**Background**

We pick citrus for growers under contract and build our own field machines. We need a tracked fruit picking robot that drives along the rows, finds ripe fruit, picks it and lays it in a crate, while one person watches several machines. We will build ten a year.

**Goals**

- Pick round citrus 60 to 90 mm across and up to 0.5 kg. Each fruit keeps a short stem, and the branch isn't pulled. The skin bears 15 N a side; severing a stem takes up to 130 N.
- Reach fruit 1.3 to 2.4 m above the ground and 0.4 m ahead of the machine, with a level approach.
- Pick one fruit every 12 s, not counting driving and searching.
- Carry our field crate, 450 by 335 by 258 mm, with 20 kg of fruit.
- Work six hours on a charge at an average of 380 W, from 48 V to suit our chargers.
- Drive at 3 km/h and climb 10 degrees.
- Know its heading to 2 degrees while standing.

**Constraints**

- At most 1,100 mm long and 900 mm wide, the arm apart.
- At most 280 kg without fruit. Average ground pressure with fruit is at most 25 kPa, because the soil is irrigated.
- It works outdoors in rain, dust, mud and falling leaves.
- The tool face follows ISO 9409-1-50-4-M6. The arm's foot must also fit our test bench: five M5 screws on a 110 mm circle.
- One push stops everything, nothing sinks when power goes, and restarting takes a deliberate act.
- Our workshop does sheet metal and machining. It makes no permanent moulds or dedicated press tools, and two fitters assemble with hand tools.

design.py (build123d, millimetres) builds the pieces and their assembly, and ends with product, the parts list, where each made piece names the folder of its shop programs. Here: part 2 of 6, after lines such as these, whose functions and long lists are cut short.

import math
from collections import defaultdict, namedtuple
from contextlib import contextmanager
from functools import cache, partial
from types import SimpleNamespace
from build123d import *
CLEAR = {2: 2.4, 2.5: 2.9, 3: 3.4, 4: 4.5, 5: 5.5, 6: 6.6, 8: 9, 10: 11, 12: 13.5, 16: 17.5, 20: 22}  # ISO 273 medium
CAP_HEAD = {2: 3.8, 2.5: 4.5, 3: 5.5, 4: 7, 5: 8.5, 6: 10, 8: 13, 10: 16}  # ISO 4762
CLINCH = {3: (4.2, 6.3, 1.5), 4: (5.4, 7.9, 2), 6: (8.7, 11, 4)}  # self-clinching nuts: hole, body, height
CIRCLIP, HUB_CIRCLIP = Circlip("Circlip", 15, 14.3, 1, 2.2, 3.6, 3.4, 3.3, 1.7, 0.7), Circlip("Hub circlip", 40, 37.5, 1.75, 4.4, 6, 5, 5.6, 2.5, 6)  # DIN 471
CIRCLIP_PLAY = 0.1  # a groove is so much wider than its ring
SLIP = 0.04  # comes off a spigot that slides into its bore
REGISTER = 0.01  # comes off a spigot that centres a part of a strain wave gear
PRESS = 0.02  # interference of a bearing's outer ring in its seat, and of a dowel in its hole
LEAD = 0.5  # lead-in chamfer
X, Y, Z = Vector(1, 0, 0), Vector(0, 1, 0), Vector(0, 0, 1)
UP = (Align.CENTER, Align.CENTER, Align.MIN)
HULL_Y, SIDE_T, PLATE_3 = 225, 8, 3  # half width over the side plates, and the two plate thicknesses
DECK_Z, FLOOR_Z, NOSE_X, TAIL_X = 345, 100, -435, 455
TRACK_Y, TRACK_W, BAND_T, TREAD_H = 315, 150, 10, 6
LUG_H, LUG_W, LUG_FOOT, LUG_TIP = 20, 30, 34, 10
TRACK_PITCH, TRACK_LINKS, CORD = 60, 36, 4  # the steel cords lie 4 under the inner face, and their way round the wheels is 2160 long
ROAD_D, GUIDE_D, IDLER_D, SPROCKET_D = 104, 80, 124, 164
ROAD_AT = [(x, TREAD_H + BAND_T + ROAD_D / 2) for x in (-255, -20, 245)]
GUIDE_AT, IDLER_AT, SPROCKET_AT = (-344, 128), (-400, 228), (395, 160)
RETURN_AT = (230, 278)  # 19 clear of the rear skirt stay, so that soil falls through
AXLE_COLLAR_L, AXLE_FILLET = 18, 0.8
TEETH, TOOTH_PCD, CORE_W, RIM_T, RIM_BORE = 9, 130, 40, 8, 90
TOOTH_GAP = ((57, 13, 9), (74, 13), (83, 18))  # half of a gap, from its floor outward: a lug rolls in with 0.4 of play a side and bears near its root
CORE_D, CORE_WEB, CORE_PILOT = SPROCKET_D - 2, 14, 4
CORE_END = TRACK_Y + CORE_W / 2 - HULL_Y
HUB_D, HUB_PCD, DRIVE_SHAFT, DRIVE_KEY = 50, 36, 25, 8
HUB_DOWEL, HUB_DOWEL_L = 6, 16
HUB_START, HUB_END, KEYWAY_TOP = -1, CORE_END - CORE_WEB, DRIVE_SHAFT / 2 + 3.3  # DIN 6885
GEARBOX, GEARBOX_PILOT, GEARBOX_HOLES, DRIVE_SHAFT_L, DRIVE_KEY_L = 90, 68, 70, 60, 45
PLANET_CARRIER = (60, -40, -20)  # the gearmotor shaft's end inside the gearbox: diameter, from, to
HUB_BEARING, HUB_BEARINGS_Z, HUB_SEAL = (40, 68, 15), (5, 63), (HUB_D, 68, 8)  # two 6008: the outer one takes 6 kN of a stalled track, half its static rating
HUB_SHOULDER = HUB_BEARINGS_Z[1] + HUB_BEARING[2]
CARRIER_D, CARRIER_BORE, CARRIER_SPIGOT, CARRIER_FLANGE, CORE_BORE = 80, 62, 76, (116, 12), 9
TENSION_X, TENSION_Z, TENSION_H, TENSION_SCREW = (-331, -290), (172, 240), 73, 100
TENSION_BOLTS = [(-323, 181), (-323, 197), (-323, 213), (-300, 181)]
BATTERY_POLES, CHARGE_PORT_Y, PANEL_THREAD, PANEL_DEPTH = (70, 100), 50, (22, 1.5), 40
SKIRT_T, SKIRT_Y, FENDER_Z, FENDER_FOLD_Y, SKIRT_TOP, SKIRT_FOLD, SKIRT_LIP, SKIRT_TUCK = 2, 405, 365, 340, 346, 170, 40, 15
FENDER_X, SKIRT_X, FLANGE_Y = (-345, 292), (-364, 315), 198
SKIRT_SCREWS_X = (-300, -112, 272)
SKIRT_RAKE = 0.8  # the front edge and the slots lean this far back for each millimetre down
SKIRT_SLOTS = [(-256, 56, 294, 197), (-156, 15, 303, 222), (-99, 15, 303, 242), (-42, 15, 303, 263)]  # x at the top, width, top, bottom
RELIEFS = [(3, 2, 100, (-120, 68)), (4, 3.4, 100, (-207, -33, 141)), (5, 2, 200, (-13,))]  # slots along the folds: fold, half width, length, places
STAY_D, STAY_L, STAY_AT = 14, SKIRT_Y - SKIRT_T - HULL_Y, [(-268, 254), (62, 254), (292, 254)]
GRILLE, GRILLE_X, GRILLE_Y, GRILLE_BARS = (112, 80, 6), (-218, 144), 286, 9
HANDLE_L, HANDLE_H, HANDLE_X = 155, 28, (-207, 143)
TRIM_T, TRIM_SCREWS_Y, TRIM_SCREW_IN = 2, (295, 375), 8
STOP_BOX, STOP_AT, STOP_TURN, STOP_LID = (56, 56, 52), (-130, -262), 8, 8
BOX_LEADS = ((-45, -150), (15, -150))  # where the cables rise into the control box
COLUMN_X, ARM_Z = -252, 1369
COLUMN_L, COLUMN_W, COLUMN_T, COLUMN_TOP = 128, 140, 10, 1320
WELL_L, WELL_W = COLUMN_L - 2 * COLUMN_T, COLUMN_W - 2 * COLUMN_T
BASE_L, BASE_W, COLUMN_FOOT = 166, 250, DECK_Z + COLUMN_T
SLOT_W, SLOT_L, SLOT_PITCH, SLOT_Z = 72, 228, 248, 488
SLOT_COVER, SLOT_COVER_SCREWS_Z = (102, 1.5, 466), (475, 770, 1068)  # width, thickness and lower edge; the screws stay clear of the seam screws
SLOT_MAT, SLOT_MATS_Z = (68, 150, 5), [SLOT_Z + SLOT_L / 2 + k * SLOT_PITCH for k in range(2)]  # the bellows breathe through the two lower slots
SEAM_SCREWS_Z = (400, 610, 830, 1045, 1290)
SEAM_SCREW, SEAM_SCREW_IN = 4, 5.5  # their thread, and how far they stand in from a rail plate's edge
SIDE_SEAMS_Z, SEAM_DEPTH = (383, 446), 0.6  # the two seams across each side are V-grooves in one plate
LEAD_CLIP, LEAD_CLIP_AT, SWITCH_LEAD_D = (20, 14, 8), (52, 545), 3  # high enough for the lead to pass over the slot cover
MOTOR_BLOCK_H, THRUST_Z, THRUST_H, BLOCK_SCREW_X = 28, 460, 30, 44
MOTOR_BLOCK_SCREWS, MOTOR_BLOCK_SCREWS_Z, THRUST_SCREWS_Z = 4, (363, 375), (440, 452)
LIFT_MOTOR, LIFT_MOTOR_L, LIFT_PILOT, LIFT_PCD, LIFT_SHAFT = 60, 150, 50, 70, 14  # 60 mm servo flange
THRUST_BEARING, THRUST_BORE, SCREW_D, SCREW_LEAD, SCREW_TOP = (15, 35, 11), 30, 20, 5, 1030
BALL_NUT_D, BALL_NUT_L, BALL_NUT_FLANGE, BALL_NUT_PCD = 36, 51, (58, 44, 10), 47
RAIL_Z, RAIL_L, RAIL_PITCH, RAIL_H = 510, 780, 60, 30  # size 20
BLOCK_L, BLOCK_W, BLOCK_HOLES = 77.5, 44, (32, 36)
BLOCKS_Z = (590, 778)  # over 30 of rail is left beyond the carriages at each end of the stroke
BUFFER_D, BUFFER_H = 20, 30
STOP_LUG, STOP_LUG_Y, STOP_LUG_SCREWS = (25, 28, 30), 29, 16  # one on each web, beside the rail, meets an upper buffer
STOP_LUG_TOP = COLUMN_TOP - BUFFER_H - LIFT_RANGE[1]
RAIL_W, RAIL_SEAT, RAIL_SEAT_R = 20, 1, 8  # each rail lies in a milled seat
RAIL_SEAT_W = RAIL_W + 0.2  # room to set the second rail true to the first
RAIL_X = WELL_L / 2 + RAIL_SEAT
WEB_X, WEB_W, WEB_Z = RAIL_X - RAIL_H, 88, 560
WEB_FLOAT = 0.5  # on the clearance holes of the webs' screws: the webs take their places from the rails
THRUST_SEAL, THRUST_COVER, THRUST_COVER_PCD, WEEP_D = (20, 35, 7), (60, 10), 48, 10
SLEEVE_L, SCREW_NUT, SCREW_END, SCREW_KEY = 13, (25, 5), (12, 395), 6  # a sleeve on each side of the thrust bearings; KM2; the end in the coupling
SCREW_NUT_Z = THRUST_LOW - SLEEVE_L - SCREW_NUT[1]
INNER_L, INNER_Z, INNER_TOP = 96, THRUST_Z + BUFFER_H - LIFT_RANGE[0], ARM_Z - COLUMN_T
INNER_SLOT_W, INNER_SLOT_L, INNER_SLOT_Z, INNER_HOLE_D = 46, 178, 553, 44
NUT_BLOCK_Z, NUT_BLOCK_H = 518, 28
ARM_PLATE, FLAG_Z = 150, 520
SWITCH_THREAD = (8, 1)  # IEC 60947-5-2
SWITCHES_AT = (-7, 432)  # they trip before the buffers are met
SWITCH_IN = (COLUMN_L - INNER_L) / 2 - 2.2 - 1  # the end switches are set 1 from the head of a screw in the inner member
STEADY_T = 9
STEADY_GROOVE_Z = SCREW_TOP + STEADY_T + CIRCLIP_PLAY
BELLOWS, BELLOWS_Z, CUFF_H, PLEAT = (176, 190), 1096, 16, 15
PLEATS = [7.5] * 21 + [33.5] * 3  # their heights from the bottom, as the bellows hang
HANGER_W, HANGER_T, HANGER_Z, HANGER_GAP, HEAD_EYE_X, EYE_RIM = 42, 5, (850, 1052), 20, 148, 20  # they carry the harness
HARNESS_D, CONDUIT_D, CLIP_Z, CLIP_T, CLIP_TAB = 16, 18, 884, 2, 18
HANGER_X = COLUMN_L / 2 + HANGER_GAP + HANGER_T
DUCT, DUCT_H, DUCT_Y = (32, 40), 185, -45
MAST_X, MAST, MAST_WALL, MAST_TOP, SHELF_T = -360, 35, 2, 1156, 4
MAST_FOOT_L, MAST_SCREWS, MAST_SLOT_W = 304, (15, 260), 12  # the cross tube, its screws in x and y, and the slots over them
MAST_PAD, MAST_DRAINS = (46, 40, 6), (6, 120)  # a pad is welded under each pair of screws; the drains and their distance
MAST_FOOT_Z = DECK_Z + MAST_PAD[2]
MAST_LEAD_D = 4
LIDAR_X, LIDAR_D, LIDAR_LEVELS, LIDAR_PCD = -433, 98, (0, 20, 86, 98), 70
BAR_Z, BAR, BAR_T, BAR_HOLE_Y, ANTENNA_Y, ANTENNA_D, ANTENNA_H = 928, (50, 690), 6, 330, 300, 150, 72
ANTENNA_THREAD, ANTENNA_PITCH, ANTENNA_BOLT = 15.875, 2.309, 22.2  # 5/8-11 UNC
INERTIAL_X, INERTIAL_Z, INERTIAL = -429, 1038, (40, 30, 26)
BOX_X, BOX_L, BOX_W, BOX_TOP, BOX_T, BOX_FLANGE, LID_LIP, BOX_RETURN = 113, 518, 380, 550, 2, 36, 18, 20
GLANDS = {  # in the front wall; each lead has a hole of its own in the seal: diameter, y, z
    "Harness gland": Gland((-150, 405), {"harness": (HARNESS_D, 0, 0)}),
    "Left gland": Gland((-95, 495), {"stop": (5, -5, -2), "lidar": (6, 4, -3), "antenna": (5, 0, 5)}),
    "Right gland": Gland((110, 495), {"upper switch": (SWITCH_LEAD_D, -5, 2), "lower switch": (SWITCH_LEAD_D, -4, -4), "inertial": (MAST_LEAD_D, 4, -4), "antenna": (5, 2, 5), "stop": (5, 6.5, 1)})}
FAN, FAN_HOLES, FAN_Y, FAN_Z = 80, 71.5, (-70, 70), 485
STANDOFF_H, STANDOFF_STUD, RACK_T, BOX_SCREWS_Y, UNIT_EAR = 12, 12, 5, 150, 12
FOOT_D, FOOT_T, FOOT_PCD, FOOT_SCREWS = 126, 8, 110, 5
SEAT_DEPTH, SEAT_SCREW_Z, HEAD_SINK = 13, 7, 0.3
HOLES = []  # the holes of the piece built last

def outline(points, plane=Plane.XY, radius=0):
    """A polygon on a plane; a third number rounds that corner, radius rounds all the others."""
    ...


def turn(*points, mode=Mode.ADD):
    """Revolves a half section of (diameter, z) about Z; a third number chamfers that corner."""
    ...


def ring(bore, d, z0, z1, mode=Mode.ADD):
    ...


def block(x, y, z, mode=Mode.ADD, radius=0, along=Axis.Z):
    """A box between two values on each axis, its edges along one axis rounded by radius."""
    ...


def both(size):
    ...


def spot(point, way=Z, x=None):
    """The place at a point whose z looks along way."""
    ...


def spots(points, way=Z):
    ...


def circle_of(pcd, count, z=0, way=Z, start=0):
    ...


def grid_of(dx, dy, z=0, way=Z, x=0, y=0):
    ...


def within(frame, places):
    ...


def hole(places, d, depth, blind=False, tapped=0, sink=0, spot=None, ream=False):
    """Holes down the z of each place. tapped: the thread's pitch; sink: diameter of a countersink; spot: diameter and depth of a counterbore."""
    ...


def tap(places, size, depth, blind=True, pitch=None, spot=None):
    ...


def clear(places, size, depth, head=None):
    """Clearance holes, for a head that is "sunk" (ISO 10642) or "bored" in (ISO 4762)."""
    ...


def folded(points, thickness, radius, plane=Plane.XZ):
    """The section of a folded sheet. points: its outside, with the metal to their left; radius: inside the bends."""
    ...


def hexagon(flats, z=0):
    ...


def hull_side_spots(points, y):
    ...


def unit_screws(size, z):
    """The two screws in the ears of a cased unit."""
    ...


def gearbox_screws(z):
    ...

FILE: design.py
def make_gearmotor_case():
    """The gearbox's face lies on z = 0, and the motor points along -x."""
    with BuildPart() as case:
        block(both(GEARBOX), both(GEARBOX), (-GEARBOX, 0), radius=6)
        Cylinder(GEARBOX_PILOT / 2, 5, align=UP)
        block((-GEARBOX / 2 - 215, -GEARBOX / 2 - 30), both(80), (-GEARBOX + 5, -5), radius=12, along=Axis.X)
        with Locations(spot((-GEARBOX / 2, 0, -GEARBOX / 2), -X)):
            Cylinder(38, 30, align=UP)
        ring(0, DRIVE_SHAFT + 0.1, -40, 5, Mode.SUBTRACT)
        ring(0, PLANET_CARRIER[0] + 0.1, *PLANET_CARRIER[1:], Mode.SUBTRACT)
        tap(gearbox_screws(0), 8, 18)
    return case.part


def make_gearmotor_shaft():
    """It plugs into the sprocket's hub, and carries torque only."""
    with BuildPart() as shaft:
        turn((0, -40), (DRIVE_SHAFT, -40), (DRIVE_SHAFT, DRIVE_SHAFT_L, 1), (0, DRIVE_SHAFT_L))
        ring(0, *PLANET_CARRIER)
        block((0, DRIVE_SHAFT / 2 + 3), both(DRIVE_KEY), (DRIVE_SHAFT_L - 5 - DRIVE_KEY_L, DRIVE_SHAFT_L - 5))  # its key, DIN 6885
    return shaft.part


def make_bearing_carrier():
    """Brings the track's pull from the sprocket's two bearings to the hull. The inner bearing's seat also centres the gearbox."""
    (d, t), (_, outer, width), (inner_z, outer_z) = CARRIER_FLANGE, HUB_BEARING, HUB_BEARINGS_Z
    foot, end, register = 1 - SIDE_T, HUB_SHOULDER + HUB_SEAL[2] + 1, GEARBOX_PILOT + REGISTER
    with BuildPart() as carrier:
        turn((register, foot, LEAD), (CARRIER_SPIGOT, foot, LEAD), (CARRIER_SPIGOT, 0), (d, 0, LEAD), (d, t, 1), (CARRIER_D, t, 2), (CARRIER_D, end, 1), (outer - PRESS, end, LEAD),
             (outer - PRESS, outer_z), (CARRIER_BORE, outer_z), (CARRIER_BORE, inner_z + width), (register, inner_z + width))
        clear(gearbox_screws(t), 8, t)
    return carrier.part


def hub_screws(z):
    return circle_of(HUB_PCD, 6, z, start=30)


def hub_dowels(z, way=Z):
    return circle_of(HUB_PCD, 3, z, way, 60)


HUB_GROOVE_Z = HUB_BEARINGS_Z[0] - HUB_CIRCLIP.t - 2 * CIRCLIP_PLAY


def make_sprocket_hub(grooved=True):
    """A hollow spindle; its head and a circlip hold it between the carrier's bearings."""
    bore, journal = DRIVE_SHAFT + SLIP, HUB_BEARING[0] + REGISTER
    with BuildPart() as hub:
        turn((bore, HUB_START, LEAD), (journal, HUB_START, LEAD), (journal, HUB_SHOULDER), (HUB_D, HUB_SHOULDER, 1), (HUB_D, HUB_END, 1), (bore, HUB_END, LEAD))
        if grooved:
            block((0, KEYWAY_TOP), both(DRIVE_KEY + 0.02), (HUB_START, HUB_END), Mode.SUBTRACT)
            circlip_groove(HUB_CIRCLIP, HUB_GROOVE_Z)
        tap(hub_screws(HUB_END), 5, 13)
        hole(hub_dowels(HUB_END), HUB_DOWEL - PRESS, HUB_DOWEL_L / 2 + 1, blind=True, ream=True)
    return hub.part


def tooth_screws(out):
    """Through both rims into each tooth."""
    return circle_of(TOOTH_PCD, TEETH, CORE_END + out) + circle_of(TOOTH_PCD, TEETH, CORE_END - CORE_W - out, -Z)


def make_sprocket_core(toothed=True):
    """Its teeth drive the track by the lugs; three dowels centre it and bring the torque from the hub."""
    start, step = CORE_END - CORE_W, HUB_END - CORE_PILOT
    with BuildPart() as core:
        turn((CORE_BORE, CORE_END), (CORE_D, CORE_END), (CORE_D, start), (RIM_BORE, start, LEAD), (RIM_BORE, step), (HUB_D + 0.2, step, LEAD), (HUB_D + 0.2, HUB_END), (CORE_BORE, HUB_END))
        if toothed:
            with BuildSketch(Plane.XY.offset(start)):
                with PolarLocations(0, TEETH, 180 / TEETH):
                    add(outline([*((x, -y, *r) for x, y, *r in TOOTH_GAP), *TOOTH_GAP[::-1]]))
            extrude(amount=CORE_W, mode=Mode.SUBTRACT)
        tap(tooth_screws(0), 6, 14)
        clear(hub_screws(CORE_END), 5, CORE_WEB)
        hole(hub_dowels(HUB_END, -Z), HUB_DOWEL + SLIP, HUB_DOWEL_L / 2 + 1, blind=True, ream=True)
    return core.part


def make_core_plug():
    """Keeps the grease in the hub's bore; its ribs are drawn as pressed."""
    with BuildPart() as plug:
        turn((0, 1), (CORE_BORE + 3, 1, LEAD), (CORE_BORE + 3, 0), (CORE_BORE + SLIP, 0), (CORE_BORE + SLIP, -8, LEAD), (CORE_BORE - 2, -8), (CORE_BORE - 2, 0), (0, 0))
    return plug.part


def make_sprocket_rim():
    """The track's band runs on two of these, one on each side of the teeth."""
    with BuildPart() as rim:
        with BuildSketch():
            Circle(SPROCKET_D / 2)
            Circle(RIM_BORE / 2, mode=Mode.SUBTRACT)
            with PolarLocations(TOOTH_PCD / 2, TEETH):
                Circle(CLEAR[6] / 2, mode=Mode.SUBTRACT)
        extrude(amount=RIM_T)
    return rim.part


def make_post(d, length):
    """A skirt stay: round bar, tapped M6 at both ends."""
    with BuildPart() as post:
        turn((0, 0), (d, 0, LEAD), (d, length, LEAD), (0, length))
        tap([spot((0, 0, 0), -Z), Pos(0, 0, length)], 6, 13)
    return post.part


def track_corners():
    """Each wheel that the track wraps, anticlockwise in x and z: centre, radius, and the angles at which it meets and leaves it."""
    wheels = [(SPROCKET_AT, SPROCKET_D), (RETURN_AT, GUIDE_D), (IDLER_AT, IDLER_D), (GUIDE_AT, GUIDE_D), (ROAD_AT[0], ROAD_D), (ROAD_AT[2], ROAD_D)]
    leave = [math.degrees(math.atan2(q[1] - p[1], q[0] - p[0]) - math.acos((a - b) / 2 / math.dist(p, q))) for (p, a), (q, b) in zip(wheels, wheels[1:] + wheels[:1])]
    return [(Vector(p), d / 2, meet, meet + (out - meet) % 360) for (p, d), meet, out in zip(wheels, leave[-1:] + leave, leave)]


def track_line(out):
    corners = track_corners()
    with BuildLine() as line:
        arcs = [CenterArc(centre, r + out, meet, leave - meet) for centre, r, meet, leave in corners]
        for a, b in zip(arcs, arcs[1:] + arcs[:1]):
            Line(a @ 1, b @ 0)
    return Wire(line.edges())


def track_stations(per_pitch):
    """Frames along the cords, y pointing outward; the first lies between two of the sprocket's teeth."""
    corners, runs = track_corners(), []
    for (centre, r, meet, leave), (after, r2, *_) in zip(corners, corners[1:] + corners[:1]):
        start, normal = centre + X.rotate(Axis.Z, leave) * (r + CORD), X.rotate(Axis.Z, leave)
        runs += [(math.radians(leave - meet) * (r + CORD), centre, r + CORD, meet), ((after + normal * (r2 + CORD) - start).length, start, 0, leave)]
    length = sum(run[0] for run in runs)
    count, first = TRACK_LINKS * per_pitch, math.radians((180 / TEETH - corners[0][2]) % (360 / TEETH)) * runs[0][2]
    frames = []
    for k in range(count):
        s = (first + k * TRACK_PITCH / per_pitch) % length
        for run, origin, r, angle in runs:
            if s <= run:
                angle += math.degrees(s / r) if r else 0
                frames.append(Location(origin + (X.rotate(Axis.Z, angle) * r if r else Y.rotate(Axis.Z, angle) * s), angle - 90))
                break
            s -= run
    return frames


def make_track():
    with BuildPart() as track:
        extrude(Face(track_line(BAND_T), [track_line(0)]), TRACK_W / 2, both=True)
        lug = Solid.extrude(outline([(-LUG_FOOT / 2, -CORD), (-LUG_FOOT / 2, -1), (LUG_FOOT / 2, -1), (LUG_FOOT / 2, -CORD), (LUG_TIP / 2, -CORD - LUG_H), (-LUG_TIP / 2, -CORD - LUG_H)], Plane.XY.offset(-LUG_W / 2)).face(), Z * LUG_W)
        add([lug.moved(frame) for frame in track_stations(1)])
        bar = Solid.extrude(outline([(-9, 2), (9, 2), (6, BAND_T - CORD + TREAD_H), (-6, BAND_T - CORD + TREAD_H)]).face(), Z * (TRACK_W / 2 + 14))
        add([bar.moved(frame * Pos(0, 0, -15 if k % 2 else 1 - TRACK_W / 2)) for k, frame in enumerate(track_stations(2))])
    return track.part


def make_tension_block(hand):
    """Carries the screw that pushes the idler's axle forward; drawn in the hull's x and z, with its own z outward."""
    with BuildPart() as piece:
        block(TENSION_X, [hand * z for z in TENSION_Z], (0, TENSION_H), radius=4)
        clear(spots([(x, hand * z, TENSION_H) for x, z in TENSION_BOLTS]), 6, TENSION_H)
        tap([spot((TENSION_X[1], hand * IDLER_AT[1], AXLE_COLLAR_L - 7), X)], 10, TENSION_X[1] - TENSION_X[0], blind=False)
    return piece.part


# ================================================================ skirts, drawn for the left side
SKIRT_TUCKED = Vector(0, math.sin(math.radians(SKIRT_TUCK)), -math.cos(math.radians(SKIRT_TUCK)))
SKIRT_LINE = [(-FLANGE_Y, DECK_Z + SKIRT_T), (-HULL_Y, DECK_Z + SKIRT_T), (-HULL_Y, FENDER_Z), (-FENDER_FOLD_Y, FENDER_Z), (-SKIRT_Y, SKIRT_TOP), (-SKIRT_Y, SKIRT_FOLD),
              (-SKIRT_Y + SKIRT_TUCKED.Y * SKIRT_LIP, SKIRT_FOLD + SKIRT_TUCKED.Z * SKIRT_LIP)]
SLOPE = Vector(0, SKIRT_Y - FENDER_FOLD_Y, FENDER_Z - SKIRT_TOP)
SLOPE_FACE = Plane((0, -SKIRT_Y, SKIRT_TOP), X, X.cross(SLOPE))
SIDE_FACE, LIP_FACE = Plane((0, -SKIRT_Y, 0), X, -Y), Plane((0, -SKIRT_Y, SKIRT_FOLD), X, SKIRT_TUCKED.cross(X))
RAKE_FOOT = SKIRT_X[0] + SKIRT_RAKE * (SKIRT_TOP - SKIRT_FOLD - 8)
SIDE_EDGE = [(SKIRT_X[0], SKIRT_TOP + 1), (SKIRT_X[0], SKIRT_TOP - 6), (RAKE_FOOT, SKIRT_FOLD + 2), (RAKE_FOOT, SKIRT_FOLD - 2),
             (195, SKIRT_FOLD - 2), (195, SKIRT_FOLD + 2), (SKIRT_X[1], 212, 30), (SKIRT_X[1], SKIRT_TOP + 1)]
LIP_EDGE = [(RAKE_FOOT, 0), (RAKE_FOOT, -2), (RAKE_FOOT + 42, -SKIRT_LIP), (85, -SKIRT_LIP), (195, -2), (195, 0)]
SLOPE_EDGE = [(SKIRT_X[0], 1), (SKIRT_X[0], 6), (FENDER_X[0], SLOPE.length - 2), (FENDER_X[0], SLOPE.length), (FENDER_X[1], SLOPE.length), (FENDER_X[1], SLOPE.length - 2), (SKIRT_X[1], 6), (SKIRT_X[1], 1)]


def grille_screws(x, z):
    return grid_of(GRILLE[0] - 12, GRILLE[1] - 12, z, x=x, y=-GRILLE_Y)


def handle_place(x):
    return SLOPE_FACE.location * Pos(x, SLOPE.length / 2 - 4)


def handle_screws(z):
    return spots([(x, 0, z) for x in both(HANDLE_L - 16)], -Z)


STOP_PLACE = Pos(*STOP_AT, FENDER_Z) * Rot(0, 0, STOP_TURN)


def stop_screws(z):
    return spots([(x, 0, z) for x in both(STOP_BOX[0] - 20)], -Z)


def trim_screws(end, out=0):
    """Two screws through the front (0) or rear (1) fender trim: one on the fender's top, one on its slope."""
    top, slope = TRIM_SCREWS_Y
    x, share = FENDER_X[end] + TRIM_SCREW_IN * (1 - 2 * end), (slope - FENDER_FOLD_Y) / SLOPE.Y
    return [Pos(x, -top, FENDER_Z + out), SLOPE_FACE.location * Pos(x + (SKIRT_X[end] - FENDER_X[end]) * share, SLOPE.length * (1 - share), out)]


@cache
def skirt_blank():
    with BuildPart() as skirt:
        extrude(folded(SKIRT_LINE, SKIRT_T, SKIRT_T, Plane.YZ.offset(SKIRT_X[0])), SKIRT_X[1] - SKIRT_X[0], dir=X)
        for end, far in zip(FENDER_X, (-400, 400)):
            block((end, far), (-FENDER_FOLD_Y - 1, 0), (DECK_Z - 5, FENDER_Z + 5), Mode.SUBTRACT)
        for edge, far in ((SLOPE_EDGE[1:4], -400), (SLOPE_EDGE[6:3:-1], 400)):
            extrude(outline([*edge, (far, SLOPE.length), (far, 6)], SLOPE_FACE), 5, both=True, mode=Mode.SUBTRACT)
        for edge, far in ((SIDE_EDGE[1:4], -400), (SIDE_EDGE[4:], 400)):
            corners = [(far, SKIRT_FOLD - 2), (far, SKIRT_TOP - 6)] if far < 0 else [(far, SKIRT_TOP + 1), (far, SKIRT_FOLD - 2)]
            extrude(outline([*edge, *corners], SIDE_FACE), 5, both=True, mode=Mode.SUBTRACT)
        for edge, far in ((LIP_EDGE[:3], -400), (LIP_EDGE[:2:-1], 400)):
            extrude(outline([*edge, (edge[-1][0], -SKIRT_LIP - 5), (far, -SKIRT_LIP - 5), (far, 0)], LIP_FACE), 5, both=True, mode=Mode.SUBTRACT)
    return skirt.part


def make_left_skirt():
    with BuildPart() as skirt:
        add(skirt_blank())
        for x, w, top, low in SKIRT_SLOTS:
            lean = SKIRT_RAKE * (top - low)
            extrude(outline([(x, top), (x + w, top), (x + w + lean, low), (x + lean, low)], SIDE_FACE, 1), -SKIRT_T, dir=-Y, mode=Mode.SUBTRACT)
        for fold, half, length, places in RELIEFS:
            before, corner, after = (Vector(p) for p in SKIRT_LINE[fold - 1:fold + 2])
            a, b = (corner - before).normalized(), (after - corner).normalized()
            edge = [corner + run + way.rotate(Axis.Z, 90) * depth for run, way, depth in ((a * -half, a, -2), (a * -half, a, 3), (b * half, b, 3), (b * half, b, -2), (Vector(), a + b, -2))]
            for x in places:
                extrude(outline([(p.X, p.Y) for p in edge], Plane.YZ.offset(x)), length / 2, both=True, mode=Mode.SUBTRACT)
        for x in GRILLE_X:
            block((x - GRILLE[0] / 2 + 12, x + GRILLE[0] / 2 - 12), (-GRILLE_Y - GRILLE[1] / 2 + 12, -GRILLE_Y + GRILLE[1] / 2 - 12), (FENDER_Z - 5, FENDER_Z), Mode.SUBTRACT, 4)
            hole(grille_screws(x, FENDER_Z), CLINCH[3][0], SKIRT_T)
        with Locations([p for x in HANDLE_X for p in within(handle_place(x), handle_screws(0))] + hull_side_spots(STAY_AT, -SKIRT_Y) + [Pos(x, -FLANGE_Y - 11, DECK_Z + SKIRT_T) for x in SKIRT_SCREWS_X]):
            Hole(CLEAR[6] / 2, SKIRT_T)
        with Locations(trim_screws(0) + trim_screws(1) + within(STOP_PLACE, stop_screws(0))):
            Hole(CLEAR[4] / 2, SKIRT_T)
    return skirt.part


def mirrored(make, *sizes):
    shape = make(*sizes)
    flip = [spot((h.place.position.X, -h.place.position.Y, h.place.position.Z), Z) for h in HOLES]
    HOLES[:] = [h._replace(place=place) for h, place in zip(HOLES, flip)]
    with BuildPart() as other:
        add(mirror(shape, Plane.XZ, mode=Mode.PRIVATE))
    return other.part


def make_right_skirt():
    return mirrored(make_left_skirt)


def trim_stock():
    """Two millimetres more on each face of the skirt: what the edge trims are cut from."""
    line = [(-HULL_Y - 7, FENDER_Z + 2), (-FENDER_FOLD_Y - 0.3, FENDER_Z + 2), (-SKIRT_Y - 2, SKIRT_TOP + 1.5), (-SKIRT_Y - 2, SKIRT_FOLD - 0.3),
            (-SKIRT_Y - 2 + SKIRT_TUCKED.Y * (SKIRT_LIP + 3), SKIRT_FOLD - 0.3 + SKIRT_TUCKED.Z * (SKIRT_LIP + 3))]
    return Solid.extrude(folded(line, SKIRT_T + 4, 0.5, Plane.YZ.offset(-400)).face(), X * 800)


def make_left_skirt_trim():
    drop = SKIRT_FOLD + SKIRT_TUCKED.Z * SKIRT_LIP
    edge = [(SKIRT_X[0], SKIRT_TOP + 30), *SIDE_EDGE[1:3], (LIP_EDGE[2][0], drop), (LIP_EDGE[3][0], drop), (SIDE_EDGE[4][0], SKIRT_FOLD), SIDE_EDGE[6], (SKIRT_X[1], SKIRT_TOP + 30)]
    with BuildPart() as trim:
        with BuildSketch(SIDE_FACE):
            add(offset(outline(edge), 3.5, mode=Mode.PRIVATE))
            add(offset(outline(edge), -5, mode=Mode.PRIVATE), mode=Mode.SUBTRACT)
            with Locations((0, SKIRT_TOP - 6)):
                Rectangle(900, 60, align=(Align.CENTER, Align.MIN), mode=Mode.SUBTRACT)
        extrude(amount=20, both=True)
        add(trim_stock(), mode=Mode.INTERSECT)
        add(skirt_blank(), mode=Mode.SUBTRACT)
    return trim.part


def make_left_fender_trim(end):
    a, b, out = FENDER_X[end], SKIRT_X[end], 2 * end - 1
    edge = [(a, -HULL_Y - 8), (a, -FENDER_FOLD_Y), (b, -SKIRT_Y + 7)]
    with BuildPart() as trim:
        extrude(outline([(x + 6 * out, y) for x, y in edge] + [(x - 15 * out, y) for x, y in edge[::-1]], Plane.XY.offset(FENDER_Z)), 30, both=True)
        add(trim_stock(), mode=Mode.INTERSECT)
        add(skirt_blank(), mode=Mode.SUBTRACT)
        with Locations(trim_screws(end)):
            Hole(CLEAR[4] / 2, 3 * SKIRT_T)
    return trim.part


def make_grille():
    l, w, h = GRILLE
    with BuildPart() as grille:
        block(both(l), both(w), (0, h), radius=10)
        chamfer(grille.edges().group_by(Axis.Z)[-1], 1.5)
        with BuildSketch():
            with GridLocations((l - 18) / GRILLE_BARS, 0, GRILLE_BARS, 1):
                RectangleRounded(7, w - 22, 2)
        extrude(amount=h, mode=Mode.SUBTRACT)
        clear(grid_of(l - 12, w - 12, h), 3, h, "sunk")
    return grille.part


def make_handle():
    with BuildPart() as handle:
        block(both(HANDLE_L), both(18), (HANDLE_H - 12, HANDLE_H), radius=4, along=Axis.X)
        with Locations([p.position for p in handle_screws(0)]):
            Cylinder(7, HANDLE_H - 11, align=UP)
        tap(handle_screws(0), 6, 12)
    return handle.part


def make_stop_box():
    l, w, h = STOP_BOX
    with BuildPart() as case:
        block(both(l), both(w), (0, h), radius=5)
        with Locations(spot((-l / 2, 0, STOP_BOX[2] / 2), -X)):
            Cylinder(9, 14, align=UP)  # cable gland
        with Locations(spot((0, -w / 2, h / 2), -Y)):
            Hole(11, 1)  # knock-out
            with GridLocations(l - 16, h - 10, 2, 2):
                Hole(2.5, 2)  # the lid's sunk screws
        with BuildSketch(Plane.XZ.offset(w / 2 - STOP_LID)):
            with Locations((0, h / 2)):
                Rectangle(l, h)
                Rectangle(l - 1, h - 1, mode=Mode.SUBTRACT)
        extrude(amount=0.6, mode=Mode.SUBTRACT)  # the lid's seam
        tap(stop_screws(0), 4, 9)
    return case.part


def make_stop_button(head):
    with BuildPart() as button:
        if head:
            revolve(outline([(0, 12), (9, 12), (9, 15), (16, 15), (16, 27, 6), (0, 27)], Plane.XZ), Axis.Z)
        else:
            turn((0, 0), (28, 0), (26, 12), (0, 12))
    return button.part


# ================================================================ lift
def column_screws(z):
    return [p for l in (BASE_L - 46, (BASE_L - 46) / 3) for p in grid_of(l, BASE_W - 40, z, x=COLUMN_X)]


def foot_block_screws(z):
    return grid_of(WELL_L - 20, WELL_W - 50, z, -Z)


def make_column_base():
    with BuildPart() as base:
        with BuildSketch(Plane.XY.offset(DECK_Z)):
            RectangleRounded(BASE_L, BASE_W, 8)
            RectangleRounded(LIFT_MOTOR + 6, LIFT_MOTOR + 6, 4, mode=Mode.SUBTRACT)
        extrude(amount=COLUMN_T)
        clear(within(Pos(-COLUMN_X, 0), column_screws(COLUMN_FOOT)), 6, COLUMN_T)
        clear(foot_block_screws(DECK_Z), 8, COLUMN_T, "sunk")
    return base.part


def block_screws(heights, y, count=2):
    return [spot((BLOCK_SCREW_X * (2 * k / (count - 1) - 1), side * y, z), Y * side) for side in (-1, 1) for k in range(count) for z in heights]


def side_screws(y):
    return block_screws(MOTOR_BLOCK_SCREWS_Z, y, MOTOR_BLOCK_SCREWS) + block_screws(THRUST_SCREWS_Z, y)


def make_motor_block():
    with BuildPart() as piece:
        block(both(WELL_L), both(WELL_W), (COLUMN_FOOT, COLUMN_FOOT + MOTOR_BLOCK_H))
        ring(0, LIFT_PILOT + 0.02, COLUMN_FOOT, COLUMN_FOOT + MOTOR_BLOCK_H, Mode.SUBTRACT)
        tap(foot_block_screws(COLUMN_FOOT), 8, 17)
        tap(circle_of(LIFT_PCD, 4, COLUMN_FOOT, -Z, 45), 5, 12)
        tap(block_screws(MOTOR_BLOCK_SCREWS_Z, WELL_W / 2, MOTOR_BLOCK_SCREWS), 5, 12)
    return piece.part


def lower_buffers(z):
    return spots([(side * 36, side * (WEB_W + COLUMN_T) / 2, z) for side in (-1, 1)])


def thrust_cover_screws(above):
    return circle_of(THRUST_COVER_PCD, 4, THRUST_Z + above, start=45)


def make_thrust_block():
    seat, width = THRUST_BEARING[1] - PRESS, THRUST_BEARING[2]
    with BuildPart() as piece:
        block(both(WELL_L), both(WELL_W), (THRUST_Z - THRUST_H, THRUST_Z))
        turn((0, THRUST_Z), (seat + 1, THRUST_Z), (seat, THRUST_Z - LEAD), (seat, THRUST_Z - 2 * width), (THRUST_BORE, THRUST_Z - 2 * width), (THRUST_BORE, THRUST_Z - THRUST_H), (0, THRUST_Z - THRUST_H), mode=Mode.SUBTRACT)
        tap(thrust_cover_screws(0), 4, 12)
        tap(lower_buffers(THRUST_Z), 6, 12)
        tap(block_screws(THRUST_SCREWS_Z, WELL_W / 2), 5, 12)
    return piece.part


def make_thrust_cover():
    """Clamps the thrust bearings. It is bedded in sealant, and its shaft seal runs on the ground sleeve under the screw's thread, above the weep holes."""
    (d, h), (_, seal, width) = THRUST_COVER, THRUST_SEAL
    top = THRUST_Z + h
    with BuildPart() as cover:
        turn((THRUST_BORE, THRUST_Z), (d, THRUST_Z, LEAD), (d, top, 1), (seal, top, LEAD), (seal, top - width), (THRUST_BORE, top - width))
        clear(thrust_cover_screws(h), 4, h)
    return cover.part


def seam_screws(x):
    return [spot((x, y, z), X) for y in both(COLUMN_W - 2 * SEAM_SCREW_IN) for z in SEAM_SCREWS_Z]


def rail_screws(x):
    return [spot((x, 0, RAIL_Z + RAIL_PITCH / 2 + k * RAIL_PITCH), -X) for k in range(RAIL_L // RAIL_PITCH)]


def collar_screws(z):
    return grid_of(COLUMN_L - COLUMN_T, WELL_W - 20, z)


def switch_places():
    return [spot((COLUMN_L / 2, (WEB_W + COLUMN_T) / 2, FLAG_Z + lift), X) for lift in SWITCHES_AT]


def hanger_screws(x):
    return [spot((x, y, HANGER_Z[1] - 10), X) for y in both(HANGER_W - 14)]


def clip_screw(x):
    return spot((x, 0, CLIP_Z - CLIP_TAB), X, Z)


def duct_screws(x):
    return [spot((x, DUCT_Y, COLUMN_FOOT + z), X) for z in (30, DUCT_H - 30)]


def make_rail_plate(rear, seated=True):
    """The column's front or rear wall, drawn as the rear one."""
    with BuildPart() as plate:
        block((WELL_L / 2, COLUMN_L / 2), both(COLUMN_W), (COLUMN_FOOT, COLUMN_TOP))
        with Locations(spot((COLUMN_L / 2, 0, THRUST_Z + WEEP_D / 2 - 2), X)):
            Hole(WEEP_D / 2)  # drains the thrust block's top
        if seated:
            block((WELL_L / 2, RAIL_X), both(RAIL_SEAT_W), (RAIL_Z - RAIL_SEAT_R, COLUMN_TOP + RAIL_W), Mode.SUBTRACT, RAIL_SEAT_R, Axis.X)
        clear(seam_screws(COLUMN_L / 2), SEAM_SCREW, COLUMN_T, "sunk")
        tap(rail_screws(RAIL_X), 5, COLUMN_T - RAIL_SEAT, blind=False)
        tap(collar_screws(COLUMN_TOP)[2:], 5, 12)
        if rear:
            tap(switch_places(), SWITCH_THREAD[0], COLUMN_T, blind=False, pitch=SWITCH_THREAD[1])
            tap(hanger_screws(COLUMN_L / 2), 5, COLUMN_T, blind=False)
            tap(duct_screws(COLUMN_L / 2), 4, COLUMN_T, blind=False)
    return plate.part


def cuff_screws(y):
    return [spot((x, -y, BELLOWS_Z - CUFF_H / 2), -Y) for x in both(2 * BLOCK_SCREW_X + 2)]

def make_column_side(seamed=True):
    """Drawn as the left one."""
    with BuildPart() as side:
        with BuildSketch(Plane.XZ.offset(WELL_W / 2)):
            with Locations((0, (COLUMN_FOOT + COLUMN_TOP) / 2)):
                Rectangle(WELL_L, COLUMN_TOP - COLUMN_FOOT)
            with Locations([(0, SLOT_Z + SLOT_L / 2 + k * SLOT_PITCH) for k in range(3)]):
                SlotOverall(SLOT_L, SLOT_W, rotation=90, mode=Mode.SUBTRACT)
        extrude(amount=COLUMN_T)
        for z in SIDE_SEAMS_Z * seamed:
            extrude(outline([(-COLUMN_W / 2, z - SEAM_DEPTH), (SEAM_DEPTH - COLUMN_W / 2, z), (-COLUMN_W / 2, z + SEAM_DEPTH)], Plane.YZ), WELL_L / 2, both=True, mode=Mode.SUBTRACT)
        clear([p for p in side_screws(COLUMN_W / 2) if p.position.Y < 0], 5, COLUMN_T, "sunk")
        tap([p for angle in (0, 180) for p in within(Rot(0, 0, angle), seam_screws(WELL_L / 2)) if p.position.Y < 0], SEAM_SCREW, 12)
        tap(cuff_screws(COLUMN_W / 2) + slot_cover_screws(COLUMN_W / 2), 4, COLUMN_T, blind=False)
    return side.part


def slot_cover_screws(y):
    return [spot((x, -y, z), -Y) for x in both(2 * BLOCK_SCREW_X + 2) for z in SLOT_COVER_SCREWS_Z]


def make_slot_cover():
    """Drawn as the left one. Closes the column's slots up to the bellows' cuff, and leaves room for a lead clip."""
    (w, t, low), top = SLOT_COVER, BELLOWS_Z - CUFF_H - 0.5
    with BuildPart() as cover:
        with BuildSketch(Plane.XZ.offset(COLUMN_W / 2)):
            with Locations((0, (low + top) / 2)):
                Rectangle(w, top - low)
            with Locations(LEAD_CLIP_AT):
                Rectangle(LEAD_CLIP[0] + 4, LEAD_CLIP[1] + 6, mode=Mode.SUBTRACT)
            with Locations([(0, z) for z in SLOT_MATS_Z]):
                with GridLocations(0, 11, 1, 13):
                    SlotOverall(50, 4, mode=Mode.SUBTRACT)
        extrude(amount=t)
        clear(slot_cover_screws(COLUMN_W / 2 + t), 4, t)
    return cover.part


def make_slot_mat():
    """Lies in a slot of the column, behind the cover."""
    w, l, t = SLOT_MAT
    with BuildPart() as mat:
        block(both(w), (-COLUMN_W / 2, t - COLUMN_W / 2), both(l))
    return mat.part


def upper_buffers(z):
    return spots([(side * (WEB_X + WELL_L / 2) / 2, side * STOP_LUG_Y, z) for side in (1, -1)], -Z)


def make_column_collar():
    """Ties the walls together at the top; the inner member passes through it."""
    with BuildPart() as collar:
        with BuildSketch(Plane.XY.offset(COLUMN_TOP)):
            RectangleRounded(COLUMN_L + 8, COLUMN_W, 4)
            Rectangle(2 * WEB_X + 5, WEB_W, mode=Mode.SUBTRACT)
            with GridLocations(0, WEB_W + COLUMN_T, 1, 2):
                RectangleRounded(INNER_L + 5, COLUMN_T + 10, 2, mode=Mode.SUBTRACT)
        extrude(amount=COLUMN_T)
        clear(collar_screws(COLUMN_TOP + COLUMN_T), 5, COLUMN_T, "sunk")
        tap(upper_buffers(COLUMN_TOP), 6, COLUMN_T, blind=False)
    return collar.part


def carriage_screws(x, z):
    return [spot((x, y, z + dz), -X) for y in both(BLOCK_HOLES[0]) for dz in both(BLOCK_HOLES[1])]


def web_screws(y):
    heights = [INNER_SLOT_Z + INNER_SLOT_L + 6 + k * SLOT_PITCH for k in range(3)] + [INNER_TOP - 45]
    return [spot((x, -y, z), -Y) for x in both(2 * WEB_X - COLUMN_T) for z in heights]


def nut_block_screws(y):
    return [spot((x, -y, NUT_BLOCK_Z + NUT_BLOCK_H / 2 + 3), -Y) for x in both(24)]


def arm_plate_screws(z):
    """Four into the webs, and four into the inner sides."""
    return grid_of(2 * WEB_X - COLUMN_T, WEB_W - 36, z) + grid_of(INNER_L - 18, WEB_W + COLUMN_T, z)


def stop_lug_screws(x):
    return [spot((x, STOP_LUG_Y, STOP_LUG_TOP - STOP_LUG[2] / 2 + z), -X) for z in both(STOP_LUG_SCREWS)]


def make_stop_lug():
    l, w, h = STOP_LUG
    with BuildPart() as lug:
        block((WEB_X, WEB_X + l), [STOP_LUG_Y + y for y in both(w)], (STOP_LUG_TOP - h, STOP_LUG_TOP))
        tap(stop_lug_screws(WEB_X), 5, 12)
    return lug.part


def make_inner_web():
    """Drawn as the rear one. No head stands out of its inner face, along which the screw steady runs."""
    with BuildPart() as web:
        block((WEB_X - COLUMN_T, WEB_X), both(WEB_W), (WEB_Z, INNER_TOP))
        clear([p for z in BLOCKS_Z for p in carriage_screws(WEB_X - COLUMN_T, z)], 5, COLUMN_T, "bored")
        clear(stop_lug_screws(WEB_X - COLUMN_T + HEAD_SINK), 5, COLUMN_T, "sunk")
        tap([p for angle in (0, 180) for p in within(Rot(0, 0, angle), web_screws(WEB_W / 2)) if p.position.X > 0], 5, 12)
        tap(arm_plate_screws(INNER_TOP)[2:4], 6, 13)
    return web.part


def flag_place():
    return spot((-INNER_L / 2, -(WEB_W + COLUMN_T) / 2, FLAG_Z), -X)


def make_inner_side():
    """Drawn as the left one."""
    with BuildPart() as side:
        with BuildSketch(Plane.XZ.offset(WEB_W / 2)):
            with Locations((0, (INNER_Z + INNER_TOP) / 2)):
                Rectangle(INNER_L, INNER_TOP - INNER_Z)
            with Locations([(0, INNER_SLOT_Z + INNER_SLOT_L / 2 + k * SLOT_PITCH) for k in range(3)]):
                SlotOverall(INNER_SLOT_L, INNER_SLOT_W, rotation=90, mode=Mode.SUBTRACT)
            with Locations([(0, INNER_SLOT_Z + (INNER_SLOT_L + SLOT_PITCH) / 2 + k * SLOT_PITCH) for k in range(3)] + [(0, INNER_Z)]):
                Circle(INNER_HOLE_D / 2, mode=Mode.SUBTRACT)
        extrude(amount=COLUMN_T)
        hole(web_screws(WEB_W / 2 + COLUMN_T), CLEAR[5] + WEB_FLOAT, COLUMN_T)
        clear(nut_block_screws(WEB_W / 2 + COLUMN_T), 5, COLUMN_T, "sunk")
        tap(arm_plate_screws(INNER_TOP)[4::2], 6, 13)
        tap([flag_place()], 4, 9)
    return side.part


def ball_nut_screws(z):
    return spots([Vector(0, BALL_NUT_PCD / 2, z).rotate(Axis.Z, a) for a in (45, 135, 225, 315)], -Z)


def make_nut_block():
    with BuildPart() as piece:
        block(both(2 * WEB_X), both(WEB_W), (NUT_BLOCK_Z, NUT_BLOCK_Z + NUT_BLOCK_H))
        ring(0, BALL_NUT_D + 0.5, NUT_BLOCK_Z, NUT_BLOCK_Z + NUT_BLOCK_H, Mode.SUBTRACT)
        tap(ball_nut_screws(NUT_BLOCK_Z), 6, 12)
        tap([p for angle in (0, 180) for p in within(Rot(0, 0, angle), nut_block_screws(WEB_W / 2))], 5, 12)
    return piece.part


def bellows_screws(z):
    return grid_of(ARM_PLATE - 16, ARM_PLATE - 16, z)


def harness_arm_screws(z):
    return spots([(ARM_PLATE / 2 - 6, y, z) for y in both(20)])


def make_arm_plate():
    with BuildPart() as plate:
        block(both(ARM_PLATE), both(ARM_PLATE), (INNER_TOP, ARM_Z), radius=6)
        hole(arm_plate_screws(ARM_Z)[:4], CLEAR[6] + WEB_FLOAT, COLUMN_T)
        clear(arm_plate_screws(ARM_Z)[4:], 6, COLUMN_T, "sunk")
        tap(within(Rot(0, 0, 180), circle_of(FOOT_PCD, FOOT_SCREWS, ARM_Z)), 5, COLUMN_T, blind=False)
        clear(bellows_screws(ARM_Z), 4, COLUMN_T, "sunk")
        tap(harness_arm_screws(ARM_Z), 4, COLUMN_T, blind=False)
    return plate.part


def make_rail():
    with BuildPart() as rail:
        half = [(10, 0), (10, 7), (7.3, 9.5), (7.3, 12), (10, 14.5), (10, 17.5)]
        extrude(outline([(RAIL_X - h, y) for y, h in half] + [(RAIL_X - h, -y) for y, h in half[::-1]], Plane.XY.offset(RAIL_Z)), RAIL_L, dir=Z)
        hole(rail_screws(RAIL_X - 17.5), 6, 17.5, spot=(9.5, 8.5))
    return rail.part


def make_rail_block():
    with BuildPart() as carriage:
        block((WEB_X, RAIL_X - 4.6), both(BLOCK_W), both(BLOCK_L))
        half = [(10.05, 0), (10.05, 7), (7.35, 9.5), (7.35, 12), (10.05, 14.5), (10.05, 17.55)]
        extrude(outline([(RAIL_X - h, y) for y, h in half] + [(RAIL_X - h, -y) for y, h in half[::-1]]), BLOCK_L, both=True, mode=Mode.SUBTRACT)
        tap(carriage_screws(WEB_X, 0), 5, 6)
    return carriage.part


def make_ball_screw():
    """A key in the socket at its top holds it while its lock nut is tightened."""
    journal, (stub, end), neck, shoulder, top = THRUST_BEARING[0], SCREW_END, SCREW_NUT_Z - 2, THRUST_Z + SLEEVE_L, SCREW_TOP + STEADY_T + 4
    with BuildPart() as screw:
        turn((0, end), (stub, end, LEAD), (stub, neck), (journal, neck), (journal, shoulder), (SCREW_D, shoulder), (SCREW_D, SCREW_TOP), (journal, SCREW_TOP), (journal, top, LEAD), (0, top))
        circlip_groove(CIRCLIP, STEADY_GROOVE_Z)
        extrude(hexagon(SCREW_KEY, top), -SCREW_KEY, mode=Mode.SUBTRACT)
    return screw.part


def make_slotted_nut():
    d, h = SCREW_NUT
    with BuildPart() as nut:
        ring(THRUST_BEARING[0], d, 0, h)
        with PolarLocations(d / 2, 4):
            Box(4, 4, h, align=UP, mode=Mode.SUBTRACT)  # DIN 981
    return nut.part


def make_ball_nut():
    d, flats, t = BALL_NUT_FLANGE
    with BuildPart() as nut:
        turn((SCREW_D + 0.1, NUT_BLOCK_Z - t), (d, NUT_BLOCK_Z - t), (d, NUT_BLOCK_Z), (BALL_NUT_D, NUT_BLOCK_Z), (BALL_NUT_D, NUT_BLOCK_Z - t + BALL_NUT_L, 1), (SCREW_D + 0.1, NUT_BLOCK_Z - t + BALL_NUT_L))
        block(both(flats), both(d), (NUT_BLOCK_Z - t, NUT_BLOCK_Z + BALL_NUT_L), Mode.INTERSECT)
        clear(ball_nut_screws(NUT_BLOCK_Z - t), 6, t)
    return nut.part


def make_screw_steady():
    """Keeps the screw's free end off the two smooth webs; across them, the ball nut guides it."""
    d = 2 * (WEB_X - COLUMN_T - WEB_FLOAT)
    with BuildPart() as steady:
        turn((THRUST_BEARING[0] + 0.1, SCREW_TOP, LEAD), (d, SCREW_TOP, 1), (d, SCREW_TOP + STEADY_T, 1), (THRUST_BEARING[0] + 0.1, SCREW_TOP + STEADY_T, LEAD))
    return steady.part


def circlip_groove(c, z):
    ring(c.groove, c.d + 1, z, z + c.t + CIRCLIP_PLAY, Mode.SUBTRACT)


def make_circlip(c):
    r = c.groove / 2
    with BuildPart() as circlip:
        with BuildSketch():
            with Locations((0, 0.2 * c.back)):
                Circle(r + 0.8 * c.back)
            with Locations([(x, -0.6 * r) for x in both(c.gap + c.wide)]):
                Rectangle(c.wide, r + c.lug, align=(Align.CENTER, Align.MAX))
            Circle(r + c.lug, mode=Mode.INTERSECT)
            Circle(r, mode=Mode.SUBTRACT)
            Rectangle(c.gap, r + 2 * c.lug, align=(Align.CENTER, Align.MAX), mode=Mode.SUBTRACT)
            with Locations([(x, -math.sqrt((r + c.lug - c.hole) ** 2 - x * x)) for x in both(c.gap + c.wide)]):
                Circle(c.hole / 2, mode=Mode.SUBTRACT)
        extrude(amount=c.t)
    return circlip.part


def make_lift_motor():
    with BuildPart() as case:
        block(both(LIFT_MOTOR), both(LIFT_MOTOR), (-7, 0), radius=4)
        extrude(outline([(x, y) for x, y in ((30, 18), (18, 18), (18, 30), (-18, 30), (-18, 18), (-30, 18), (-30, -18), (-18, -18), (-18, -30), (18, -30), (18, -18), (30, -18))], Plane.XY.offset(-7), 2), LIFT_MOTOR_L - 7, dir=-Z)
        Cylinder(LIFT_PILOT / 2, 3, align=UP)
        ring(0, LIFT_SHAFT + 0.1, -30, 3, Mode.SUBTRACT)
        clear(circle_of(LIFT_PCD, 4, -7, -Z, 45), 5, 7)
    return case.part


def make_lift_motor_shaft():
    with BuildPart() as shaft:
        turn((0, -30), (LIFT_SHAFT, -30), (LIFT_SHAFT, 30, LEAD), (0, 30))
    return shaft.part


def make_coupling():
    with BuildPart() as coupling:
        turn((LIFT_SHAFT, 0), (34, 0, 1), (34, 20), (30, 20), (30, 30), (34, 30), (34, 50, 1), (12, 50), (12, 25), (LIFT_SHAFT, 25))
    return coupling.part


def make_buffer():
    with BuildPart() as buffer:
        turn((0, -9), (6, -9, LEAD), (6, 0), (BUFFER_D, 0), (BUFFER_D, BUFFER_H, 2), (0, BUFFER_H))
    return buffer.part


def make_end_switch():
    with BuildPart() as switch:
        turn((0, -SWITCH_IN), (8, -SWITCH_IN), (8, 0), (14, 0), (14, 4), (8, 4), (8, 18), (0, 18))
    return switch.part


def make_bellows():
    """Pleated fabric between a cuff on the column and a frame under the arm plate."""
    l, w = BELLOWS
    levels = [(BELLOWS_Z, PLEAT)]
    for rise in PLEATS:
        levels += [(levels[-1][0] + rise / 2, 0), (levels[-1][0] + rise, PLEAT)]
    with BuildPart() as bellows:
        for wall, mode in ((0, Mode.ADD), (2, Mode.SUBTRACT)):
            loft([outline([(i * (l / 2 - deep - wall), j * (w / 2 - deep - wall)) for i, j in ((1, 1), (-1, 1), (-1, -1), (1, -1))], Plane.XY.offset(z)) for z, deep in levels], ruled=True, mode=mode)
        for size, low in (((l - 2 * PLEAT, w - 2 * PLEAT), 2), ((COLUMN_L + 4, COLUMN_W + 4), CUFF_H)):
            with BuildSketch(Plane.XY.offset(BELLOWS_Z)):
                Rectangle(*size)
                Rectangle(COLUMN_L, COLUMN_W, mode=Mode.SUBTRACT)
            extrude(amount=-low)
        clear([p for angle in (0, 180) for p in within(Rot(0, 0, angle), cuff_screws(COLUMN_W / 2 + 2))], 4, 2)
    return bellows.part


def make_bellows_frame():
    l, w = BELLOWS
    top = BELLOWS_Z + sum(PLEATS)
    with BuildPart() as frame:
        with BuildSketch(Plane.XY.offset(top)):
            Rectangle(l - 2 * PLEAT + 4, w - 2 * PLEAT)
            Rectangle(INNER_L + 22, WELL_W, mode=Mode.SUBTRACT)
        extrude(amount=INNER_TOP - top)
        tap(bellows_screws(INNER_TOP), 4, INNER_TOP - top, blind=False)
    return frame.part


def make_harness_arm():
    """Carries the harness's upper end up and down with the arm."""
    start, end = ARM_PLATE / 2 - 11, HEAD_EYE_X + EYE_RIM
    with BuildPart() as bracket:
        with BuildSketch(Plane.XY.offset(ARM_Z)):
            with Locations(((start + end) / 2, 0)):
                RectangleRounded(end - start, HANGER_W, 2)
            with Locations([(p.position.X, p.position.Y) for p in harness_arm_screws(0)]):
                Circle(CLEAR[4] / 2, mode=Mode.SUBTRACT)
            with Locations((HEAD_EYE_X, 0)):
                Circle(PANEL_THREAD[0] / 2 + 0.15, mode=Mode.SUBTRACT)
        extrude(amount=PLATE_3)
    return bracket.part


def make_conduit_fitting():
    with BuildPart() as fitting:
        turn((CONDUIT_D + 0.4, -10), (PANEL_THREAD[0], -10), (PANEL_THREAD[0], 0), (28, 0), (28, 5), (25, 5), (25, 26, 1.5), (CONDUIT_D + 0.4, 26))
    return fitting.part


def make_harness_hanger():
    """The strip behind the column. The harness crosses it level, so that its loop can hang or stand as the lift asks."""
    with BuildPart() as strip:
        block((HANGER_X - HANGER_T, HANGER_X), both(HANGER_W), HANGER_Z, radius=3, along=Axis.X)
        clear(hanger_screws(HANGER_X), 5, HANGER_T)
        tap([clip_screw(HANGER_X)], 5, HANGER_T, blind=False)
    return strip.part


def clip_eye(d, tab):
    return Vector(tab, 0, CLIP_T + d / 2 + 0.1)


def make_cable_clip(d, tab):
    """A rubber-lined clip: its tab lies on z = 0 with the screw on the axis, and the cable runs along y."""
    with BuildPart() as clip:
        with BuildSketch(Plane.XZ):
            with Locations((tab, 0)):
                Rectangle(tab + 6, CLIP_T, align=(Align.MAX, Align.MIN))
            with Locations((tab, clip_eye(d, tab).Z)):
                Circle(d / 2 + CLIP_T)
                Circle(d / 2 + 0.1, mode=Mode.SUBTRACT)
        extrude(amount=6, both=True)
        clear([Pos(0, 0, CLIP_T)], 5, CLIP_T)
    return clip.part


def lead_clip_places():
    """They hold the upper end switch's lead: one on the column's rear wall under the bellows, one on its left side."""
    return [spot((COLUMN_L / 2, -LEAD_CLIP_AT[0], BELLOWS_Z - CUFF_H - 10), X, Y), spot((LEAD_CLIP_AT[0], -COLUMN_W / 2, LEAD_CLIP_AT[1]), -Y, -X)]


def make_lead_clip():
    l, w, h = LEAD_CLIP
    with BuildPart() as clip:
        block(both(l), both(w), (0, h), radius=2)
        hole([spot((l / 2, 0, h / 2), X)], SWITCH_LEAD_D + 0.1, l)
    return clip.part


def make_cable_duct():
    with BuildPart() as duct:
        for wall, mode in ((0, Mode.ADD), (2, Mode.SUBTRACT)):
            block((COLUMN_L / 2 + wall, COLUMN_L / 2 + DUCT[0] - wall), (DUCT_Y - DUCT[1] / 2 + wall, DUCT_Y + DUCT[1] / 2 - wall), (COLUMN_FOOT, COLUMN_FOOT + DUCT_H), mode)
        clear(duct_screws(COLUMN_L / 2 + 2), 4, 2)
        hole(duct_screws(COLUMN_L / 2 + DUCT[0]), 10, 2)
    return duct.part


# ================================================================ sensor mast, drawn about its own axis
def mast_screws(z):
    return grid_of(*MAST_SCREWS, z, x=MAST_X)


def mast_section(plane):
    with BuildSketch(plane) as section:
        RectangleRounded(MAST, MAST, 2 * MAST_WALL)
        RectangleRounded(MAST - 2 * MAST_WALL, MAST - 2 * MAST_WALL, MAST_WALL, mode=Mode.SUBTRACT)
    return section.sketch


def make_mast_foot():
    """A cross tube; its screws go in through two slots in its top, and rain leaves by two holes between its pads."""
    with BuildPart() as foot:
        extrude(mast_section(Plane((0, 0, MAST_FOOT_Z + MAST / 2), X, Y)), MAST_FOOT_L / 2, both=True)
        with BuildSketch(Plane.XY.offset(MAST_FOOT_Z + MAST)):
            with GridLocations(0, MAST_SCREWS[1], 1, 2):
                SlotOverall(MAST_SCREWS[0] + CAP_HEAD[6] + 1, MAST_SLOT_W)
        extrude(amount=-MAST_WALL, mode=Mode.SUBTRACT)
        clear(grid_of(*MAST_SCREWS, MAST_FOOT_Z + MAST_WALL), 6, MAST_WALL)
        hole([spot((0, y, MAST_FOOT_Z), -Z) for y in both(MAST_DRAINS[1])], MAST_DRAINS[0], MAST_WALL)
    return foot.part


def make_mast_pad():
    """Welded to both side walls of the cross tube, it takes the screws' pull off the thin floor: 70 MPa for 200 N at the antenna bar."""
    l, w, t = MAST_PAD
    with BuildPart() as pad:
        with BuildSketch():
            RectangleRounded(l, w, 3)
            with GridLocations(MAST_SCREWS[0], 0, 2, 1):
                Circle(CLEAR[6] / 2 + 0.2, mode=Mode.SUBTRACT)
        extrude(amount=t)
    return pad.part


def make_tube_plug():
    with BuildPart() as plug:
        block(both(MAST), both(MAST), (0, 4), radius=2 * MAST_WALL)
        block(both(MAST - 2 * MAST_WALL), both(MAST - 2 * MAST_WALL), (-13, 0), radius=MAST_WALL)
        block(both(MAST - 8), both(MAST - 8), (-13, 0), Mode.SUBTRACT, 1)
    return plug.part


def make_mast_strap(width):
    """Lies round the mast and the lead on its front."""
    front, lead = -MAST / 2, -MAST / 2 - MAST_LEAD_D - 1
    line = [(-front, front, 4), (-front, -front, 4), (front - 1, -front, 4), (lead, 0, 2), (front - 1, front, 4)]
    with BuildPart() as strap:
        with BuildSketch():
            add(offset(outline(line), 1.2, mode=Mode.PRIVATE))
            add(outline(line), mode=Mode.SUBTRACT)
        extrude(amount=width / 2, both=True)
    return strap.part


def make_mast_tube():
    with BuildPart() as tube:
        extrude(mast_section(Plane.XY.offset(MAST_FOOT_Z + MAST)), MAST_TOP - MAST_FOOT_Z - MAST)
        hole([spot((-MAST / 2, 0, MAST_FOOT_Z + MAST + 12), -X)], 5, MAST_WALL)  # vent and drain
    return tube.part


def lidar_screws(z):
    return circle_of(LIDAR_PCD, 3, z, -Z, 60)


def make_lidar_shelf():
    x, r = LIDAR_X - MAST_X, LIDAR_D / 2 + 2
    with BuildPart() as shelf:
        with BuildSketch(Plane.XY.offset(MAST_TOP)):
            add(outline([(x - r, -r, r - 1), (x + r - 16, -r, 20), (MAST / 2, -MAST / 2 - 6), (MAST / 2, MAST / 2 + 6), (x + r - 16, r, 20), (x - r, r, r - 1)]))
            with Locations([(x + p.position.X, p.position.Y) for p in lidar_screws(0)]):
                Circle(CLEAR[4] / 2, mode=Mode.SUBTRACT)
            with Locations((x + 30, 0)):
                Circle(6, mode=Mode.SUBTRACT)  # the lidar's lead
        extrude(amount=SHELF_T)
    return shelf.part


def make_antenna_bar():
    with BuildPart() as bar:
        with BuildSketch(Plane.XY.offset(BAR_Z)):
            RectangleRounded(*BAR, 3)
            RectangleRounded(MAST + 0.2, MAST + 0.2, 2 * MAST_WALL, mode=Mode.SUBTRACT)
            with GridLocations(0, 2 * ANTENNA_Y, 1, 2):
                Circle(8.25, mode=Mode.SUBTRACT)
            with GridLocations(0, 2 * BAR_HOLE_Y, 1, 2):
                Circle(CLEAR[6] / 2, mode=Mode.SUBTRACT)
        extrude(amount=BAR_T)
    return bar.part


def make_inertial_shelf():
    x = INERTIAL_X - MAST_X
    with BuildPart() as shelf:
        with BuildSketch(Plane.XY.offset(INERTIAL_Z)):
            add(outline([(x - 24, -30, 3), (x + 24, -30, 3), (-MAST / 2, -13), (-MAST / 2, 13), (x + 24, 30, 3), (x - 24, 30, 3)]))
        extrude(amount=SHELF_T)
        tap(within(Pos(x, 0), unit_screws(INERTIAL, INERTIAL_Z + SHELF_T)), 4, SHELF_T, blind=False)
    return shelf.part


def make_lidar(part):
    """Foot (0), window (1) or top (2) of the lidar."""
    low, top = LIDAR_LEVELS[part:part + 2]
    with BuildPart() as lidar:
        turn((0, low), (LIDAR_D - (part == 1), low), (LIDAR_D - (part == 1), top, 0.2 + 2 * (part == 2)), (0, top))
        if part == 0:
            tap(lidar_screws(0), 4, 9)
    return lidar.part


def make_antenna():
    r, h = ANTENNA_D / 2, ANTENNA_H
    with BuildPart() as antenna:
        with BuildSketch(Plane.XZ):
            with BuildLine():
                Polyline((0, h), (0, 20), (ANTENNA_THREAD / 2, 20), (ANTENNA_THREAD / 2, 0), (14, 0), (14, 12), (32, 16), (46, 34), (r - 3, 40), (r, 43), (r, 47))
                Spline((r, 47), (r - 14, 59), (r / 2, h - 4.5), (0, h), tangents=((-0.3, 1), (-1, 0)))
            make_face()
        revolve(axis=Axis.Z)
        with Locations((-40, 0, 8)):
            Cylinder(6, 26, align=UP)  # TNC socket
    return antenna.part


def make_antenna_bolt():
    with BuildPart() as bolt:
        turn((0, -ANTENNA_BOLT), (ANTENNA_THREAD, -ANTENNA_BOLT, 1.5), (ANTENNA_THREAD, 0), (0, 0))
        extrude(hexagon(23.8), 10)
    return bolt.part


# ================================================================ control box, drawn about its own middle
def box_screws(z):
    return spots([(x, y, z) for x in SKIRT_SCREWS_X[1:] for y in both(2 * BOX_SCREWS_Y)])


def pan(l, w, z, ends, sides):
    """A sheet whose outside lies on z, with its ends and its sides folded up (or down) by these heights; open at the corners."""
    bend, order = 2 * BOX_T + 0.5, 1 if ends > 0 else -1
    for size, other, rise, plane in ((l, w, ends, Plane.XZ), (w, l, sides, Plane.YZ)):
        line = [(-size / 2, z + rise), (-size / 2, z), (size / 2, z), (size / 2, z + rise)]
        extrude(folded(line[::order], BOX_T, BOX_T, plane), other / 2 - bend, both=True)


def wall_screws(xs, y, z):
    return [spot((x, side * y, z), Y * side) for side in (-1, 1) for x in xs]


def fan_places(x):
    return [spot((x, y, FAN_Z), X, Y) for y in FAN_Y]


def rear_wall_spot(y):
    return spot((BOX_L / 2 - BOX_T, y, FAN_Z), X, Y)


def grommet_places():
    return [Pos(x - BOX_X, y, DECK_Z + BOX_T) for x, y in BOX_LEADS]


def gland_place(name):
    """Its y points up."""
    return spot((BOX_T - BOX_L / 2, *GLANDS[name].at), -X, -Y)


PANEL_Y = (DECK_Z + 1, BOX_TOP - 2 * BOX_T)
